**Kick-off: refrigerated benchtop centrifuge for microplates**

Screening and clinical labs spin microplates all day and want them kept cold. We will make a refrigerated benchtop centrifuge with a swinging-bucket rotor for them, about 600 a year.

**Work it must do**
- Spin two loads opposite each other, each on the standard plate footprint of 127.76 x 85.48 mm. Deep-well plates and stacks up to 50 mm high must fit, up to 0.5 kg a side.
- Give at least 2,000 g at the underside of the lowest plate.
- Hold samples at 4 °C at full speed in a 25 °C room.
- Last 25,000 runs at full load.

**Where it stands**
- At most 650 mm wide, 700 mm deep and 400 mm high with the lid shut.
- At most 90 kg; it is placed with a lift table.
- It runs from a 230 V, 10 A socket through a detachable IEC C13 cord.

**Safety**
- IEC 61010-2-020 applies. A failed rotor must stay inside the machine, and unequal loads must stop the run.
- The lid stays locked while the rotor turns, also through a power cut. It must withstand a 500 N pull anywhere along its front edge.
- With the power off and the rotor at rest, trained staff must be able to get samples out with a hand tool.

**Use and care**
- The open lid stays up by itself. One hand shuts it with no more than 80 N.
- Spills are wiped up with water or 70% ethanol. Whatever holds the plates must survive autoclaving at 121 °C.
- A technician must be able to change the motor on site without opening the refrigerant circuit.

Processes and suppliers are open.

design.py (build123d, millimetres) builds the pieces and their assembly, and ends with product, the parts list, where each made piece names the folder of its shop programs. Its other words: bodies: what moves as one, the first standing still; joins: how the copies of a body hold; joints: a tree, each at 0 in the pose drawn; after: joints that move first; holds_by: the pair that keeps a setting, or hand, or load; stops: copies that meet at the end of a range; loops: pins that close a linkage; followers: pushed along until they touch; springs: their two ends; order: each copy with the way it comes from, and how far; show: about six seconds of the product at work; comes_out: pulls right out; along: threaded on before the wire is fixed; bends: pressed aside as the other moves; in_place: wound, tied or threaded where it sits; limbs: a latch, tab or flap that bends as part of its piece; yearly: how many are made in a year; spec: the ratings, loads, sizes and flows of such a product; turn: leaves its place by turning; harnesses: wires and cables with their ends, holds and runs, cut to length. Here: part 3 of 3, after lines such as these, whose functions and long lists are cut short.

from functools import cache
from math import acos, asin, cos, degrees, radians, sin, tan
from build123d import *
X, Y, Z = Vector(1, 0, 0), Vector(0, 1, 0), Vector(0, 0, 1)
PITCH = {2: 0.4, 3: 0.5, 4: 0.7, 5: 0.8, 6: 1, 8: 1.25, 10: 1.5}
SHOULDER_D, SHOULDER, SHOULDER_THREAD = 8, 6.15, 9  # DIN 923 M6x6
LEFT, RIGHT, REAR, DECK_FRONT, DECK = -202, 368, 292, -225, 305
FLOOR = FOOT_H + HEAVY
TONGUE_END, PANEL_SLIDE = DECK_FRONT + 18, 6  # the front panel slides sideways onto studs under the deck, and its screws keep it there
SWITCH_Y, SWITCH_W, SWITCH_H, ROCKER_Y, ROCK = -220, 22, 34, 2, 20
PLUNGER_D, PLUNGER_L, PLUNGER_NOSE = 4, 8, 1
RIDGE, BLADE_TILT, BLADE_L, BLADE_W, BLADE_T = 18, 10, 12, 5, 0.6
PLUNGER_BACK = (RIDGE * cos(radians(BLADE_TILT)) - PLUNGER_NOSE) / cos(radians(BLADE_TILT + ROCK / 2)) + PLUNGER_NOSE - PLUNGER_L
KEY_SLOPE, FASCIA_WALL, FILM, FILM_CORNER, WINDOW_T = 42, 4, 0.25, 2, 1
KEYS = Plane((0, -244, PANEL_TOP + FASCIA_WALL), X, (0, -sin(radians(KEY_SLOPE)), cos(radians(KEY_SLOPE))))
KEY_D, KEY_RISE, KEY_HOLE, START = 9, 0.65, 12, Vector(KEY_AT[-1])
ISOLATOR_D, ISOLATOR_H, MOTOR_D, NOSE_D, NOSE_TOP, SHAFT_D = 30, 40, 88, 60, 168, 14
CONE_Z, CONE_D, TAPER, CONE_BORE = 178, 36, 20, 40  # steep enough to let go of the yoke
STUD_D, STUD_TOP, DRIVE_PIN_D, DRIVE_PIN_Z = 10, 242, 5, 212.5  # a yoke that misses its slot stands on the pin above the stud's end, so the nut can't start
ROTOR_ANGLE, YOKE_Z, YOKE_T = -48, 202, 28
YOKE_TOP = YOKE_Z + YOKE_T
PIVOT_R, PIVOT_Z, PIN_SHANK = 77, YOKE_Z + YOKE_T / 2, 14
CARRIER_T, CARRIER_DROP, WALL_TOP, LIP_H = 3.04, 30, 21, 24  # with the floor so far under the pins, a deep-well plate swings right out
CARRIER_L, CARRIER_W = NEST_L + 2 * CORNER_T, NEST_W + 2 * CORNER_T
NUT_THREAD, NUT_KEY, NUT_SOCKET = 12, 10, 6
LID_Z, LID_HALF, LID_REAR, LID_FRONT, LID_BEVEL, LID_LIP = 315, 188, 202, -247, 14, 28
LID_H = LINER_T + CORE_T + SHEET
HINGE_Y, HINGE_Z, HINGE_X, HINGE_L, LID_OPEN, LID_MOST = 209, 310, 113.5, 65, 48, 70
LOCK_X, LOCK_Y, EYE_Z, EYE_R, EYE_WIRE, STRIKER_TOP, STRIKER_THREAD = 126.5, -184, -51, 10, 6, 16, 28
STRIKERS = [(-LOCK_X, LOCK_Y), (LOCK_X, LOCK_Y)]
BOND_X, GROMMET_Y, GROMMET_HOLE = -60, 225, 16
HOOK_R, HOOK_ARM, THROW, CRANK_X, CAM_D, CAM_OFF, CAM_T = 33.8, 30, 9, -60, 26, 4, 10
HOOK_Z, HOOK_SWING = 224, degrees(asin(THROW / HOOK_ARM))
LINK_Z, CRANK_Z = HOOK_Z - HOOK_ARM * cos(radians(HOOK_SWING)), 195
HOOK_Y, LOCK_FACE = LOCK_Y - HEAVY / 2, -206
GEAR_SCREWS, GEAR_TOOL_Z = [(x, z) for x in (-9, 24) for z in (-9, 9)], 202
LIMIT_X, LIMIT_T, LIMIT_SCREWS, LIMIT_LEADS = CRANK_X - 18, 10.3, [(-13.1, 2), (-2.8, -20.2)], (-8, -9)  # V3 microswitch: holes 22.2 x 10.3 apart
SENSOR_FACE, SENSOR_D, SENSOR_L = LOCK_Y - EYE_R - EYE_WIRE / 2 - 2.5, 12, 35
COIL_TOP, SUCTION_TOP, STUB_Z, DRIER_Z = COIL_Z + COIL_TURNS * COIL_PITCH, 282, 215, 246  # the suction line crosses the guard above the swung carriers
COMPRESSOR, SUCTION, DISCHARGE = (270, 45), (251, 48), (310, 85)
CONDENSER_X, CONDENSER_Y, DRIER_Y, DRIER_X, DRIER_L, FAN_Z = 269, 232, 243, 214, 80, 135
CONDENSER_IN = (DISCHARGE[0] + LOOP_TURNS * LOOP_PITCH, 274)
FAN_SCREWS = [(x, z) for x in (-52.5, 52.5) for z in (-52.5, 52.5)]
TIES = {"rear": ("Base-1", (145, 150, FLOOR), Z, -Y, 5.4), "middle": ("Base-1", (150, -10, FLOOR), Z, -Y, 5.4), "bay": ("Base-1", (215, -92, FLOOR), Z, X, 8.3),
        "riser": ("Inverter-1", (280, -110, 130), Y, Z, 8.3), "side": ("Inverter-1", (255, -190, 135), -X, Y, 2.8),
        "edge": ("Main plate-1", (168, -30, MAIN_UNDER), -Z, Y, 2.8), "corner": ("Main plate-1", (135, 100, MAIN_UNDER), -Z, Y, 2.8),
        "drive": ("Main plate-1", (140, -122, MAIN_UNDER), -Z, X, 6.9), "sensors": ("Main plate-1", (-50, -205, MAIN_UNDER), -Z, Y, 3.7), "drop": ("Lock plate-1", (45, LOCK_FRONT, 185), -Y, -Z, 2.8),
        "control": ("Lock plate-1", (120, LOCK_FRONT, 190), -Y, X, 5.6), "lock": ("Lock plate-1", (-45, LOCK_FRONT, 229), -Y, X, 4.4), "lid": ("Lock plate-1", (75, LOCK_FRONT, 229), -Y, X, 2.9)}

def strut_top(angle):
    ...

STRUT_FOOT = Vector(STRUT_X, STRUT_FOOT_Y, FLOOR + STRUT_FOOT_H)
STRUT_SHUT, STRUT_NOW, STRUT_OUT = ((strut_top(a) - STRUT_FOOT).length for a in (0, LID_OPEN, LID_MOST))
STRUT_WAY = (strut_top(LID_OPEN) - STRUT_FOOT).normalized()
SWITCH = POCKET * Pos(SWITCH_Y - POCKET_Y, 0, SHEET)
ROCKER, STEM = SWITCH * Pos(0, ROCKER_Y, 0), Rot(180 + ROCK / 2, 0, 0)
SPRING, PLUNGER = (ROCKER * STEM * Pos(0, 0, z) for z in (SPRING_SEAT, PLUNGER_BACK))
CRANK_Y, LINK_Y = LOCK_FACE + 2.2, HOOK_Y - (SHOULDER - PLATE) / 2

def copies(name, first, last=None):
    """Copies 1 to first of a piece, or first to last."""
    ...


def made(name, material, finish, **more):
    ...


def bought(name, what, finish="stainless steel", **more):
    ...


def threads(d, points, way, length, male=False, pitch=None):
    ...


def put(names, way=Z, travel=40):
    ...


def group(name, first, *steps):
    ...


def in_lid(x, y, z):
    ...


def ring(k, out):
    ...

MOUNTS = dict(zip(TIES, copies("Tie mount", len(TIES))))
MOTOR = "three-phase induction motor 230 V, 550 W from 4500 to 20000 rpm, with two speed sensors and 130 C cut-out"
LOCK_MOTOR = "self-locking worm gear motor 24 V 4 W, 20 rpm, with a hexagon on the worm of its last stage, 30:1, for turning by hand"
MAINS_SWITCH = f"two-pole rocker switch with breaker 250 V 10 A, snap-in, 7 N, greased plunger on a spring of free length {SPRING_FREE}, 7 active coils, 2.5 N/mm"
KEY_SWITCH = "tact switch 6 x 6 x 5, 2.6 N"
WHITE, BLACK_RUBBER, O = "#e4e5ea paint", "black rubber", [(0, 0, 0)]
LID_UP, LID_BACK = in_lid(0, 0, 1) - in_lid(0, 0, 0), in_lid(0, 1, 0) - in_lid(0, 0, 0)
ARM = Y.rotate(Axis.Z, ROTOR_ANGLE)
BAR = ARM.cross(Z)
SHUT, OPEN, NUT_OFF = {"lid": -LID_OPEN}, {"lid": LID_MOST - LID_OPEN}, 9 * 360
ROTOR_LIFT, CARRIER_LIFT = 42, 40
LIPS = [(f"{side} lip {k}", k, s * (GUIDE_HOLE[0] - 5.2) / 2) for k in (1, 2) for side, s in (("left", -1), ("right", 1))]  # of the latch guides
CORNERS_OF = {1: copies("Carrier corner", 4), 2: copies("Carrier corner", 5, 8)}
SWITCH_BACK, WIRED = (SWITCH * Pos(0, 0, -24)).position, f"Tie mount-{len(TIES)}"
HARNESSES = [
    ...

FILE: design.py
    {"name": "Lid earth", "after": "Shoulder screw-4",
     "ends": {"lid": ring(7, X), "earth": ring(1, X)},
     "holds": {"grommet": {"by": "Cable grommet-1", "at": (0, GROMMET_Y, DECK), "along": -Z}},
     "runs": [{"via": ["lid", 70, "grommet"], "cover": "sleeve"}, ["grommet", 300, (20, 232, 70), "earth"]],
     "wires": [["PE", "lid.1", "earth.1", "1 mm2 flex green-yellow"]]},
    {"name": "Cabinet earth", "after": "@cabinet", "ends": {"cabinet": ring(4, Y), "earth": ring(1, -X)}, "runs": [["cabinet", 185, (-150, 240, 38), "earth"]],
     "wires": [["PE", "cabinet.1", "earth.1", "1 mm2 green-yellow"]]},
    {"name": "Panel earth", "after": WIRED, "ends": {"panel": ring(5, -X), "earth": ring(3, -X)}, "runs": [["panel", 150, (-75, -232, 45), "earth"]],
     "wires": [["PE", "panel.1", "earth.1", "1 mm2 flex green-yellow"]]},
]

product = {
    "name": "Refrigerated benchtop centrifuge with swinging microplate rotor",
    "yearly": 600,
    "pieces": {
        **made("Base", "mild steel S235", "zinc steel"),
        **made("Cabinet", "steel DC01", WHITE),
        **made("Front panel", "steel DC01", WHITE),
        **made("Rear panel", "steel DC01", WHITE),
        **made("Switch pocket", "steel DC01", WHITE),
        **made("Mat", "rubber NBR", "#2e2d28 rubber"),
        **made("Latch guide", "rubber EPDM", BLACK_RUBBER),
        **made("Strut grommet", "rubber EPDM", BLACK_RUBBER),
        **made("Fascia", "ABS V0", "#7f93c0 plastic"),
        **made("Keypad", "PC", "#8b8e93 plastic"),
        **made("Display window", "PET", "clear"),
        **made("Control board", "FR4", "green"),
        **made("Bowl", "stainless steel 304", "stainless steel"),
        **made("Rim gasket", "rubber EPDM", "#2b2c30 rubber"),
        **made("Motor boot", "rubber EPDM", BLACK_RUBBER),
        **made("Insulation", "foam", "#e8d890 plastic"),
        **made("Guard ring", "mild steel S235", "grey paint"),
        **made("Main plate", "mild steel S235", "grey paint"),
        **made("Hinge stay", "mild steel S235", "grey paint"),
        **made("Post", "free-cutting steel 11SMnPb30", "zinc steel"),
        **made("Motor plate", "mild steel S235", "zinc steel"),
        **made("Drive cone", "stainless steel 17-4PH", "stainless steel", threads=threads(STUD_D, [(0, 0, STUD_TOP - CONE_Z)], -Z, 11.35, True)),
        **made("Rotor yoke", "aluminium 7075-T6", "#14161f anodised aluminium"),
        **made("Pivot pin", "stainless steel 420", "stainless steel"),
        **made("Rotor nut", "stainless steel 303", "blackened steel", threads=threads(STUD_D, O, Z, NUT_THREAD)),
        **made("Carrier", "stainless steel 17-4PH", "stainless steel"),
        **made("Carrier corner", "stainless steel 17-4PH", "stainless steel"),
        **made("Lid shell", "steel DC01", WHITE),
        **made("Lid liner", "ABS", "#1c1f21 plastic"),
        **made("Lid core", "foam", "#e8d890 plastic"),
        **made("Lid window", "PC", "clear"),
        **made("Striker bracket", "mild steel S235", WHITE),
        **made("Lid frame", "mild steel S235", WHITE),
        **made("Strut block", "mild steel S235", "zinc steel"),
        **made("Lock hook", "structural steel S355", "zinc steel"),
        **made("Lock link", "mild steel S235", "zinc steel"),
        **made("Lock crank", "free-cutting steel 11SMnPb30", "zinc steel"),
        **made("Hook pivot", "free-cutting steel 11SMnPb30", "zinc steel"),
        **made("Lock plate", "mild steel S235", "zinc steel"),
        **made("Release tube", "stainless steel 304", "stainless steel"),
        **made("Evaporator", "copper", "copper"),
        **made("Discharge pipe", "copper", "copper"),
        **made("Capillary", "copper", "copper", flexible=True),
        **made("Reducer", "copper", "copper"),
        **bought("Foot", "rubber foot 42 x 25 with steel washer", "#6f7f95 rubber", material="rubber", grams=35),
        **bought("Isolator", "rubber vibration mount 30 x 40, M8 both ends", BLACK_RUBBER, grams=60, threads=threads(8, O, Z, 10) + threads(8, [(0, 0, ISOLATOR_H)], -Z, 10)),
        **bought("Motor", MOTOR, "aluminium", grams=4200),
        **bought("Motor shaft", MOTOR, "steel", grams=520),
        **bought("Imbalance sensor", "accelerometer with M5 stud", grams=20, threads=threads(5, O, -Z, 6, True)),
        **bought("Temperature probe", "NTC air probe 10k, stainless tip 4 x 11 on a plastic stem", grams=6),
        **bought("Compressor", "hermetic compressor R134a 230 V 350 W with electronic starter and overload cut-out, on grommets with steel sleeves", "black paint", grams=9000),
        **bought("Condenser", "finned condenser 154 x 190 x 54 with fan shroud", "aluminium", grams=1400, threads=threads(4, [(x, 0, FAN_Z - FLOOR + z) for x, z in FAN_SCREWS], Y, 10)),
        **bought("Fan", "axial fan 120 x 38, 24 V 7 W", "black plastic", grams=280),
        **bought("Drier", "copper filter drier 19 x 80", "copper", material="copper", grams=40),
        **bought("Inverter", "frequency inverter 230 V 750 W with brake chopper, 24 V run and enable inputs, 0 to 10 V set point and standstill relay", "dark grey plastic", grams=1100),
        **bought("Power supply", "encapsulated power supply 230 V to 24 V 45 W, class II, screw terminals", "black plastic", grams=280),
        **bought("Brake resistor", "aluminium-clad brake resistor 200 ohm 50 W with thermal cut-out", "aluminium", grams=90),
        **bought("Compressor relay", "flange-mount power relay, coil 24 V 1.2 W, one make contact 250 V 25 A, spade terminals", "black plastic", grams=90),
        **bought("Mains inlet", "IEC C14 inlet 10 A with filter and two fuses, snap-in", "black plastic", grams=70),
        **bought("Mains switch", MAINS_SWITCH, "black plastic", grams=25),
        **bought("Mains switch rocker", MAINS_SWITCH, "black plastic", grams=3),
        **bought("Mains switch spring", MAINS_SWITCH, "steel", material="spring steel", grams=0.15),
        **bought("Mains switch plunger", MAINS_SWITCH, "white plastic", material="PA6 V0"),
        **bought("Mains switch blade", MAINS_SWITCH, "silver", material="brass C260"),
        **bought("Display", "backlit LCD display 240 x 128, 5 V 0.4 W", "white", grams=70),
        **bought("Start switch", KEY_SWITCH, "black plastic", grams=0.2),
        **bought("Start switch plunger", KEY_SWITCH, "black plastic", grams=0.05),
        **bought("Lock motor", LOCK_MOTOR, "zinc steel", grams=190, threads=threads(3, [(x, 0, z) for x, z in GEAR_SCREWS], -Y, 7)),
        **bought("Lock motor shaft", LOCK_MOTOR, "steel", grams=15),
        **bought("Lock switch", "V3 microswitch with pin plunger and side terminals", "black plastic", grams=6),
        **bought("Lock switch plunger", "V3 microswitch with pin plunger and side terminals", "red plastic", grams=0.2),
        **bought("Lid sensor", "inductive sensor M12 x 1, 35 long, 24 V PNP, range 6 on all metals", grams=25, threads=threads(SENSOR_D, O, -Z, SENSOR_L, True, 1)),
        **bought("Striker", "stainless eye bolt M6 x 54 with a welded eye of 14", material="stainless steel 304", threads=threads(6, [(0, 0, STRIKER_TOP)], -Z, STRIKER_THREAD, True)),
        **bought("Disc spring", "stainless disc spring DIN 2093 A 28 x 14.2 x 1.5", material="stainless spring steel 301"),
        **bought("Drive pin", "stainless coiled spring pin ISO 8748 5 x 40", material="stainless spring steel 301", grams=5),
        **bought("Deck stud", "unplated weld stud ISO 13918 UT 4 x 6", "steel", material="mild steel S235"),
        **bought("Release grommet", "open rubber grommet for a 12 hole, grips 8", BLACK_RUBBER, material="rubber"),
        **bought("Gas strut rod", "gas spring 6/15, 340 long, 95 stroke, 100 N, eyes 8", "blackened steel", grams=50),
        **bought("Gas strut tube", "gas spring 6/15, 340 long, 95 stroke, 100 N, eyes 8", "black paint", grams=70),
        **bought("Hinge base", "stainless friction hinge 65 with one upright leaf, 2 N m", material="stainless steel 304"),
        **bought("Hinge leaf", "stainless friction hinge 65 with one upright leaf, 2 N m", material="stainless steel 304"),
        **bought("Cable grommet", "blind rubber grommet for a 16 hole, pierced for the wire", BLACK_RUBBER, material="rubber"),
        **bought("Earth washer", "serrated lock washer DIN 6798 A 4.3", "zinc steel", material="steel"),
        **bought("Motor washer", "serrated lock washer DIN 6798 A 5.3", "zinc steel", material="steel"),
        **bought("Lock washer", "serrated lock washer DIN 6798 A 8.4", "zinc steel", material="steel"),
        **bought("Striker spacer", "stainless spacer 6.4 x 10 x 3", material="stainless steel 304"),
        **bought("Seam seal", "self-adhesive EPDM foam tape 6 x 1.5", BLACK_RUBBER, material="foam"),
        **bought("Suction lagging", "closed-cell foam tape for pipes, wound 9 thick", BLACK_RUBBER, material="foam"),
        **bought("Inlet lagging", "closed-cell foam tape for pipes, wound 9 thick", BLACK_RUBBER, material="foam"),
        **bought("Tie mount", "adhesive cable tie mount 19 x 19", "white plastic", material="PA6"),
        **bought("Shoulder screw", "slotted shoulder screw DIN 923 M6 x 6, with locking patch", "steel", material="steel", threads=threads(6, [(0, 0, -SHOULDER)], -Z, SHOULDER_THREAD, True)),
        # The screws of lock, hinges and compressor go in with thread locker, which isn't listed as a join
        **{name: {"bought": size} for name, size in {
            "Foot screw": "ISO4762 M6x16", "Base screw": "ISO4762 M8x16", "Plate screw": "ISO4762 M8x16", "Motor screw": "ISO4762 M5x14", "Compressor screw": "ISO4762 M6x20",
            "Fan screw": "ISO4762 M4x45", "Unit screw": "ISO4762 M4x8", "Lock plate screw": "ISO4762 M6x12", "Pivot screw": "ISO7380 M6x16", "Lock motor screw": "ISO7380 M3x10",
            "Lock switch screw": "ISO7380 M3x14", "Cabinet screw": "ISO7380 M4x10", "Top screw": "ISO7380 M4x6", "Hinge screw": "ISO7380 M4x10", "Board screw": "ISO7380 M3x5", "Set screw": "ISO4026 M4x6",
            "Crank pin": "ISO2338 5x16", "Hook clip": "DIN6799 8", "Earth stud": "STUD M4x16", "Earth nut": "ISO4032 M4", "Sensor nut": "ISO4035 M12x1",
            "Clinch nut": "CLINCH M4", "Bracket nut": "CLINCH M6", "Striker washer": "ISO7089 M6", "Striker nut": "ISO4035 M6", "Insert": "INSERT M3x4"}.items()},
    },
    "bodies": {
        "frame": ["Base-1"],
        "lid": ["Lid shell-1", "Lid core-1", "Lid liner-1", "Lid window-1", "Lid frame-1", "Shoulder screw-4", "Earth stud-7", "Earth washer-7", "Earth nut-7", *copies("Hinge screw", 5, 8),
                *[c for name in ("Hinge leaf", "Striker bracket", "Bracket nut", "Striker", "Striker spacer", "Striker washer", "Striker nut") for c in copies(name, 2)]],
        "strut rod": ["Gas strut rod-1"], "strut tube": ["Gas strut tube-1"],
        "spindle": ["Motor shaft-1", "Drive cone-1", "Drive pin-1"], "rotor": ["Rotor yoke-1", *copies("Pivot pin", 4)], "rotor nut": ["Rotor nut-1", "Disc spring-1"],
        **{f"carrier {k}": [f"Carrier-{k}", *corners] for k, corners in CORNERS_OF.items()},
        "crank": ["Lock motor shaft-1", "Lock crank-1", "Crank pin-1", "Set screw-1"], "link": ["Lock link-1"],
        "left hook": ["Lock hook-1", "Shoulder screw-1"], "right hook": ["Lock hook-2", "Shoulder screw-2"],
        "plunger": ["Lock switch plunger-1"], "rocker": ["Mains switch rocker-1", "Mains switch spring-1"], "rocker plunger": ["Mains switch plunger-1"], "start plunger": ["Start switch plunger-1"],
    },
    "joins": [
        *[[c, "Main plate-1", "weld"] for c in ("Guard ring-1", *copies("Hinge stay", 2))], ["Switch pocket-1", "Cabinet-1", "weld"], ["Lid frame-1", "Lid shell-1", "weld"],  # stitch welds
        *[[c, "Lid shell-1", "weld"] for c in copies("Striker bracket", 2)],  # spot welds
        *[[c, "Cabinet-1", "weld"] for c in copies("Deck stud", 3)],  # by capacitor discharge, which leaves the deck unmarked
        *[[c, f"Carrier-{k}", "weld"] for k, corners in CORNERS_OF.items() for c in corners],  # TIG, right through in one seam along lip, floor and wall, flush in the nest, before the heat treatment
        *[[a, b, "solder"] for a, b in (("Evaporator-1", "Bowl-1"), ("Evaporator-1", "Compressor-1"), ("Discharge pipe-1", "Compressor-1"), ("Discharge pipe-1", "Condenser-1"),
                                        ("Drier-1", "Condenser-1"), ("Capillary-1", "Drier-1"), ("Capillary-1", "Reducer-1"), ("Reducer-1", "Evaporator-1"))],  # the coil is soft-soldered to the bowl, the others are brazed by torch
        # Fascia, keypad and display stick by tape, the gasket lies in silicone, and no bond line is drawn
        *[[a, b, "glue"] for a, b in (("Insulation-1", "Main plate-1"), ("Motor boot-1", "Bowl-1"), ("Temperature probe-1", "Bowl-1"), ("Mat-1", "Cabinet-1"),
                                      ("Fascia-1", "Front panel-1"), ("Keypad-1", "Fascia-1"), ("Display window-1", "Keypad-1"), ("Display-1", "Control board-1"), ("Lid core-1", "Lid shell-1"), ("Lid liner-1", "Lid core-1"), ("Lid window-1", "Lid shell-1"), ("Lid window-1", "Lid liner-1"),
                                      ("Rim gasket-1", "Bowl-1"), ("Seam seal-1", "Front panel-1"), ("Suction lagging-1", "Evaporator-1"), ("Inlet lagging-1", "Evaporator-1"), ("Inlet lagging-1", "Reducer-1"))],
        *[[c, "Cabinet-1", "snap"] for c in ("Rim gasket-1", "Strut grommet-1", "Cable grommet-1", "Release grommet-1", *copies("Latch guide", 2))],
        ["Insulation-1", "Bowl-1", "overmould"], ["Capillary-1", "Suction lagging-1", "linked"],
        *[[mount, TIES[name][0], "glue"] for name, mount in MOUNTS.items()],
        ["Start switch-1", "Control board-1", "solder"], ["Mains switch-1", "Switch pocket-1", "snap"], ["Mains inlet-1", "Rear panel-1", "snap"],
        *[[c, seat, "press"] for seat, pressed in {
            "Base-1": copies("Earth stud", 3), "Cabinet-1": ["Earth stud-4", *copies("Clinch nut", 6), *copies("Clinch nut", 13, 15)], "Front panel-1": ["Earth stud-5", *copies("Clinch nut", 7, 9)],
            "Rear panel-1": ["Earth stud-6", *copies("Clinch nut", 10, 12)], "Lid shell-1": ["Earth stud-7"], "Striker bracket-1": ["Bracket nut-1"],
            "Striker bracket-2": ["Bracket nut-2"], "Fascia-1": copies("Insert", 6), "Motor shaft-1": ["Drive pin-1"], "Drive cone-1": ["Drive pin-1"], "Rotor yoke-1": copies("Pivot pin", 4),
            "Lock crank-1": ["Crank pin-1"], "Motor-1": ["Motor boot-1"], "Rotor nut-1": ["Disc spring-1"], "Release grommet-1": ["Release tube-1"]}.items() for c in pressed],
    ],
    "joints": [
        {"name": "lid", "type": "hinge", "on": "frame", "moves": "lid", "at": (0, HINGE_Y, HINGE_Z), "axis": -X, "range": [-LID_OPEN, LID_MOST - LID_OPEN], "holds_by": ["Gas strut rod-1", "Gas strut tube-1", *copies("Hinge base", 2), *copies("Hinge leaf", 2)]},
        {"name": "strut swing", "type": "hinge", "on": "frame", "moves": "strut rod", "at": STRUT_FOOT, "axis": X},
        {"name": "strut stroke", "type": "slide", "on": "strut rod", "moves": "strut tube", "at": STRUT_FOOT, "axis": STRUT_WAY, "range": [STRUT_SHUT - STRUT_NOW, STRUT_OUT - STRUT_NOW]},
        {"name": "spin", "type": "hinge", "on": "frame", "moves": "spindle", "at": (0, 0, YOKE_Z), "axis": Z},
        {"name": "nut", "type": "screw", "on": "spindle", "moves": "rotor nut", "at": (0, 0, YOKE_TOP), "axis": Z, "pitch": PITCH[STUD_D], "range": [0, NUT_OFF], "comes_out": True, "after": OPEN},
        {"name": "rotor", "type": "slide", "on": "spindle", "moves": "rotor", "at": (0, 0, YOKE_Z), "axis": Z, "range": [0, ROTOR_LIFT], "comes_out": True, "holds_by": "hand", "after": {**OPEN, "nut": NUT_OFF}},
        # A carrier lifts off its pins only along its keyholes, so only while it hangs level
        *[{"name": f"swing {k}", "type": "turn-slide", "on": "rotor", "moves": f"carrier {k}", "at": ARM * s * PIVOT_R + Z * PIVOT_Z, "axis": Z, "about": BAR * s, "range": {"slide": [0, CARRIER_LIFT], "turn": [-9, 90]}, "holds_by": "load", "comes_out": True}
          for k, s in ((1, 1), (2, -1))],
        {"name": "lock", "type": "hinge", "on": "frame", "moves": "crank", "at": (CRANK_X, CRANK_Y, CRANK_Z), "axis": Y, "after": SHUT, "holds_by": ["Lock motor-1", "Lock motor shaft-1"]},
        *[{"name": f"{side} hook", "type": "hinge", "on": "frame", "moves": f"{side} hook", "at": (x, LOCK_Y, HOOK_Z), "axis": Y} for side, x in (("left", -LOCK_X), ("right", LOCK_X))],
        {"name": "link", "type": "hinge", "on": "left hook", "moves": "link", "at": (THROW - LOCK_X, LINK_Y, LINK_Z), "axis": Y},
        {"name": "plunger", "type": "slide", "on": "frame", "moves": "plunger", "at": (LIMIT_X, LOCK_FACE + LIMIT_T / 2, CRANK_Z), "axis": -X, "range": [0, 2.2]},
        {"name": "start", "type": "slide", "on": "frame", "moves": "start plunger", "at": KEYS.from_local_coords(START), "axis": -KEYS.z_dir, "range": [0, 0.25]},
        {"name": "power", "type": "hinge", "on": "frame", "moves": "rocker", "at": ROCKER.position, "axis": -Y, "range": [0, ROCK], "holds_by": ["Mains switch plunger-1", "Mains switch blade-1"]},
        {"name": "click", "type": "slide", "on": "rocker", "moves": "rocker plunger", "at": PLUNGER.position, "axis": -Plane(PLUNGER).z_dir, "range": [0, PLUNGER_BACK + PLUNGER_L - RIDGE]},
    ],
    "stops": [{"joint": "lid", "at": LID_MOST - LID_OPEN, "between": ["Gas strut rod-1", "Gas strut tube-1"]}, {"joint": "lid", "at": -LID_OPEN, "between": ["Lid liner-1", "Rim gasket-1"]},
              {"joint": "nut", "at": 0, "between": ["Disc spring-1", "Rotor yoke-1"]}, {"joint": "rotor", "at": 0, "between": ["Rotor yoke-1", "Drive cone-1"]},
              *[{"joint": "power", "at": angle, "between": ["Mains switch rocker-1", "Mains switch-1"]} for angle in (0, ROCK)]],
    "loops": [{"between": ["strut tube", "lid"], "at": strut_top(LID_OPEN), "axis": X},
              {"between": ["link", "right hook"], "at": (THROW + LOCK_X, LINK_Y, LINK_Z), "axis": Y},
              {"between": ["link", "crank"], "type": "slot", "along": Z, "at": (CRANK_X + THROW, LINK_Y, CRANK_Z), "axis": Y}],
    "limbs": [{"name": name, "of": f"Latch guide-{k}", "box": [(min(0, root), -17.9, 2), (max(0, root), 17.9, 5)], "at": (STRIKERS[k - 1][0] + root, LOCK_Y, DECK + 3.25), "axis": -Y * root / abs(root), "range": [0, 50]}
              for name, k, root in LIPS],
    "followers": [{"joint": "plunger", "between": ["Lock switch plunger-1", "Lock crank-1"], "toward": -1}, *[{"joint": name, "between": [name, f"Striker-{k}"], "toward": -1} for name, k, _ in LIPS],
                  {"joint": "click", "between": ["Mains switch plunger-1", "Mains switch blade-1"], "toward": -1}],
    "springs": [{"copy": "Gas strut tube-1", "from": ["frame", STRUT_FOOT], "to": ["lid", strut_top(LID_OPEN)]},  # the gas between rod and tube is the spring
                {"copy": "Mains switch spring-1", "from": ["rocker", SPRING.position], "to": ["rocker plunger", PLUNGER.position]}],
    "bends": [["Rim gasket-1", "Lid liner-1"]],
    "harnesses": HARNESSES,
    "spec": {
        "size": [570, 620, None], "volts": 230, "watts": 1100, "rpm": 4500, "rcf": 2420, "range_c": [-10, 40],
        "mates": [["Carrier-1", "SBS nest"]], "wetted": ["Bowl-1", "Rotor yoke-1", "Carrier-1", "Carrier-2", "Rim gasket-1", "Motor boot-1"], "meets": ["water", "ethanol"],
        "flows": [{"of": "R134a", "bar": 18, "in": (*DISCHARGE, STUB_Z), "out": (*CONDENSER_IN, DRIER_Z), "bore": 4},
                  {"of": "R134a", "bar": 18, "in": (DRIER_X + DRIER_L / 2, DRIER_Y, DRIER_Z), "out": (*SUCTION, STUB_Z), "bore": 0.9}],

        "acts": [
            {"act": "switch on", "joint": "power", "from": 0, "to": ROCK, "grip": "Mains switch rocker-1", "at": (SWITCH * Pos(0, 10, 7)).position, "hold": "Base-1",
             "by": ["Mains switch spring-1", ["Mains switch plunger-1", "Mains switch blade-1"]], "curve": [[0, 0], [0.5, 7], [9.4, 5], [10.6, -1], [19.5, -2.4], [ROCK, 5]], "source": "worked"},
            {"act": "fit rotor", "joint": "rotor", "from": ROTOR_LIFT, "to": 0, "grip": "Rotor yoke-1", "at": BAR * 45 + Z * (YOKE_TOP - 10), "hold": "Base-1",
             "by": [["Rotor yoke-1", "Drive cone-1"]], "curve": [[ROTOR_LIFT, -19], [1, -19], [0, 0]], "source": "worked"},
            {"act": "rotor fix", "joint": "nut", "from": NUT_OFF, "to": 0, "grip": "Rotor nut-1", "at": BAR * 12 + Z * (YOKE_TOP + 15), "hold": "Rotor yoke-1",
             "by": [["Disc spring-1", "Rotor yoke-1"]], "curve": [[NUT_OFF, 10], [60, 20], [0, 5000]], "source": "worked"},
            {"act": "bucket hang", "joint": "swing 2.slide", "from": CARRIER_LIFT, "to": 0, "grip": "Carrier-2", "at": -ARM * (PIVOT_R + (CARRIER_W - CARRIER_T) / 2) + Z * (PIVOT_Z - CARRIER_DROP + LIP_H - 3), "hold": "Base-1",
             "by": [], "curve": [[CARRIER_LIFT, -5], [1, -5], [0, 0]], "source": "worked"},
            {"act": "plate in nest", "mate": "SBS plate", "hold": "Carrier-2", "by": [], "curve": [[0, 1], [20, 1]], "source": "worked"},
            # The hand may leave the last 2 mm, on the gasket's lip, to the hooks' ramps. The hinges' friction takes 9 N, both ways
            {"act": "shut lid", "joint": "lid", "from": LID_MOST - LID_OPEN, "to": -LID_OPEN, "grip": "Lid shell-1", "at": in_lid(0, LID_FRONT + 30, LID_H), "hold": "Base-1",
             "by": ["Gas strut tube-1", ["Lid liner-1", "Rim gasket-1"]], "curve": [[22, 14], [0, 12], [-38, 13], [-43, 21], [-46, 17], [-48, 39]], "source": "worked"},
            # The finger bends the film, which crosses a gap of 0.25 before it meets the plunger, and adds to the switch's force
            {"act": "key press", "joint": "start", "from": 0, "to": 0.25, "grip": "Start switch plunger-1", "at": KEYS.from_local_coords(START + Z * (KEY_RISE + FILM)), "hold": "Base-1",
             "by": [["Start switch plunger-1", "Start switch-1"], ["Keypad-1", "Start switch plunger-1"]], "curve": [[0, 1.8], [0.14, 5.4], [0.21, 4.8], [0.25, 5]], "source": "worked"},
            {"act": "raise lid", "joint": "lid", "from": -LID_OPEN, "to": LID_MOST - LID_OPEN, "grip": "Lid shell-1", "at": in_lid(0, LID_FRONT + 4, 0), "hold": "Base-1",
             "by": ["Gas strut tube-1"], "curve": [[-48, 14], [-30, 13], [0, 11], [22, 9]], "source": "worked"}],
    },
    # Each earth nut comes off again for its ring terminals, and the refrigerant is charged after brazing
    "order": [
        {"put": ["Base-1"]}, put(copies("Earth stud", 3), -Z), put(copies("Earth washer", 3)), put(copies("Earth nut", 3)), put(copies("Foot", 4), -Z), put(copies("Foot screw", 4), -Z),
        put([*copies("Post", 4), *copies("Isolator", 3), "Strut block-1"]), put(copies("Lock washer", 8), -Z), put(copies("Base screw", 8), -Z),
        put("Motor plate-1"), put(copies("Lock washer", 13, 15)), put(copies("Plate screw", 5, 7)), put("Imbalance sensor-1"),
        put(["Inverter-1", "Power supply-1", "Brake resistor-1", "Compressor relay-1", "Condenser-1"], Z, 220), put(copies("Unit screw", 10), Z, 220),
        put("Fan-1", -Y), put(copies("Fan screw", 4), -Y, 50), put("Compressor-1", Z, 220), put(copies("Compressor screw", 4), Z, 220),
        group("bowl", ["Bowl-1"], put("Evaporator-1", -Z, 160), put("Reducer-1", X, 10), put("Temperature probe-1", Z, 200), {"put": ["Insulation-1"], "in_place": "poured"}),
        group("chamber", ["Main plate-1"], put(["Guard ring-1", *copies("Hinge stay", 2)]), put("@bowl", Z, 200)),
        put("@chamber", Z, 150), put(copies("Lock washer", 9, 12), Z, 200), put(copies("Plate screw", 4), Z, 200),
        put("Drier-1", X, 10), put("Discharge pipe-1", Z, 90), *[{"put": [c], "in_place": "wound"} for c in ("Suction lagging-1", "Capillary-1", "Inlet lagging-1")],
        group("drive", ["Motor-1", "Motor shaft-1"], put("Drive cone-1", Z, 50), put("Drive pin-1", BAR)),
        put("@drive", Z, 270), put(copies("Motor washer", 3), Z, 230), put(copies("Motor screw", 3), Z, 240), put("Motor boot-1", Z, 180),
        group("crank", ["Lock crank-1"], put("Crank pin-1", Y, 15)),
        group("hooks", ["Lock link-1"], put(copies("Lock hook", 2), Y), put(copies("Shoulder screw", 2), -Y)),
        group("lock", ["Lock plate-1"], put(["Lock motor-1", "Lock motor shaft-1"], -Y), put(copies("Lock motor screw", 4), Y), put("@crank", Y), put("Set screw-1", -X, 8),
              put(["Lock switch-1", "Lock switch plunger-1"], Y), put(copies("Lock switch screw", 2), Y), put(copies("Hook pivot", 2), Y), put(copies("Pivot screw", 2), -Y),
              put("@hooks", Y), put(copies("Hook clip", 2), -X, 20), put("Lid sensor-1", -Y), put("Sensor nut-1", -Y)),
        put("@lock", Z, 190), put(copies("Lock plate screw", 3), Z, 200),
        *[put(mount, TIES[name][2], 8) for name, mount in MOUNTS.items()],
        put(["Gas strut rod-1", "Gas strut tube-1"], -X), put("Shoulder screw-3", -X),
        group("cabinet", ["Cabinet-1"], put("Switch pocket-1", -X), put(copies("Deck stud", 3), -Z, 10), put(copies("Clinch nut", 6), Z, 10), put(copies("Clinch nut", 13, 15), -Y, 10),
              put("Earth stud-4", -Z, 20), put("Earth washer-4", Z, 15), put("Earth nut-4", Z, 15),
              put(["Mains switch-1", "Mains switch rocker-1", "Mains switch spring-1", "Mains switch plunger-1", "Mains switch blade-1"], X, 60)),
        put("@cabinet", Z, 370), put(copies("Cabinet screw", 6), -Z), put("Release grommet-1", -X, 10), put("Release tube-1", -X, 135),
        put(["Rim gasket-1", "Mat-1", "Cable grommet-1", "Strut grommet-1", *copies("Latch guide", 2)], Z, 90),
        *[group(f"bracket {k}", [f"Striker bracket-{k}"], put(f"Bracket nut-{k}", LID_UP)) for k in (1, 2)],
        *[group(f"striker {k}", [f"Striker-{k}"], put(f"Striker nut-{k}", LID_UP), put(f"Striker washer-{k}", LID_UP), put(f"Striker spacer-{k}", LID_UP)) for k in (1, 2)],
        group("lid", ["Lid shell-1"], put("@bracket 1", -LID_UP), put("@bracket 2", -LID_UP), put("Earth stud-7", -LID_BACK, 20), put("Lid frame-1", -LID_UP),
              put("Lid core-1", -LID_UP), put("Lid window-1", -LID_UP), put("Lid liner-1", -LID_UP), put("Earth washer-7", LID_BACK), put("Earth nut-7", LID_BACK), put("@striker 1", -LID_UP), put("@striker 2", -LID_UP)),
        put(["Hinge base-1", "Hinge leaf-1"]), put(["Hinge base-2", "Hinge leaf-2"]), put(copies("Hinge screw", 4), Z, 60),
        put("@lid", Z, 100), {"put": copies("Hinge screw", 5, 8), "path": [LID_BACK * 12, Y * 100]}, put("Shoulder screw-4", -X),
        group("board", ["Control board-1"], put(["Start switch-1", "Start switch plunger-1"], KEYS.z_dir), put("Display-1", KEYS.z_dir)),
        group("film", ["Keypad-1"], put("Display window-1", -KEYS.z_dir)),
        group("front", ["Front panel-1"], put(copies("Clinch nut", 7, 9), Z, 10), put("Earth stud-5", -Z, 20), put("Earth washer-5", Z, 15), put("Earth nut-5", Z, 15),
              put("Seam seal-1"), put("Fascia-1", KEYS.z_dir, 60), put(copies("Insert", 6), -KEYS.z_dir, 10), put("@board", -KEYS.z_dir, 30),
              put(copies("Board screw", 6), -KEYS.z_dir, 15), put("@film", KEYS.z_dir)),
        {"put": ["@front"], "path": [X * PANEL_SLIDE, -Y * 120]}, put(copies("Cabinet screw", 7, 9), -Z),
        group("rear", ["Rear panel-1"], put(copies("Clinch nut", 10, 12), Z, 10), put("Mains inlet-1", Y, 55), put("Earth stud-6", Y), put("Earth washer-6", -Y), put("Earth nut-6", -Y)),
        put("@rear", Y, 60), put(copies("Cabinet screw", 10, 12), -Z), put(copies("Top screw", 3), Y),
        group("rotor", ["Rotor yoke-1"], put(copies("Pivot pin", 1) + ["Pivot pin-3"], BAR, 25), put(["Pivot pin-2", "Pivot pin-4"], -BAR, 25)),
        *[group(f"carrier {k}", [f"Carrier-{k}"], put(corners)) for k, corners in CORNERS_OF.items()],
        group("nut", ["Rotor nut-1"], put("Disc spring-1", -Z, 10)),
        put("@rotor", Z, 125), put("@nut", Z, 100), *[{"put": [f"@carrier {k}"], "path": [Z * 135, -Y * 500]} for k in CORNERS_OF],
    ],
    "show": [{"move": {"spin": 180, "swing 1.turn": 90, "swing 2.turn": 90}, "seconds": 1.2}, {"move": {"spin": 360, "swing 1.turn": 0, "swing 2.turn": 0}, "seconds": 0.8},
             {"move": SHUT, "seconds": 1}, {"move": {"lock": 180, "start": 0.25}, "seconds": 0.4}, {"light": True, "move": {"start": 0}, "seconds": 0.3},
             {"move": {"spin": 1440, "swing 1.turn": 90, "swing 2.turn": 90}, "seconds": 0.6}, {"move": {"spin": 1800, "swing 1.turn": 0, "swing 2.turn": 0}, "seconds": 0.4},
             {"move": {"lock": 360}, "seconds": 0.4}, {"move": OPEN, "seconds": 1.2}],
}
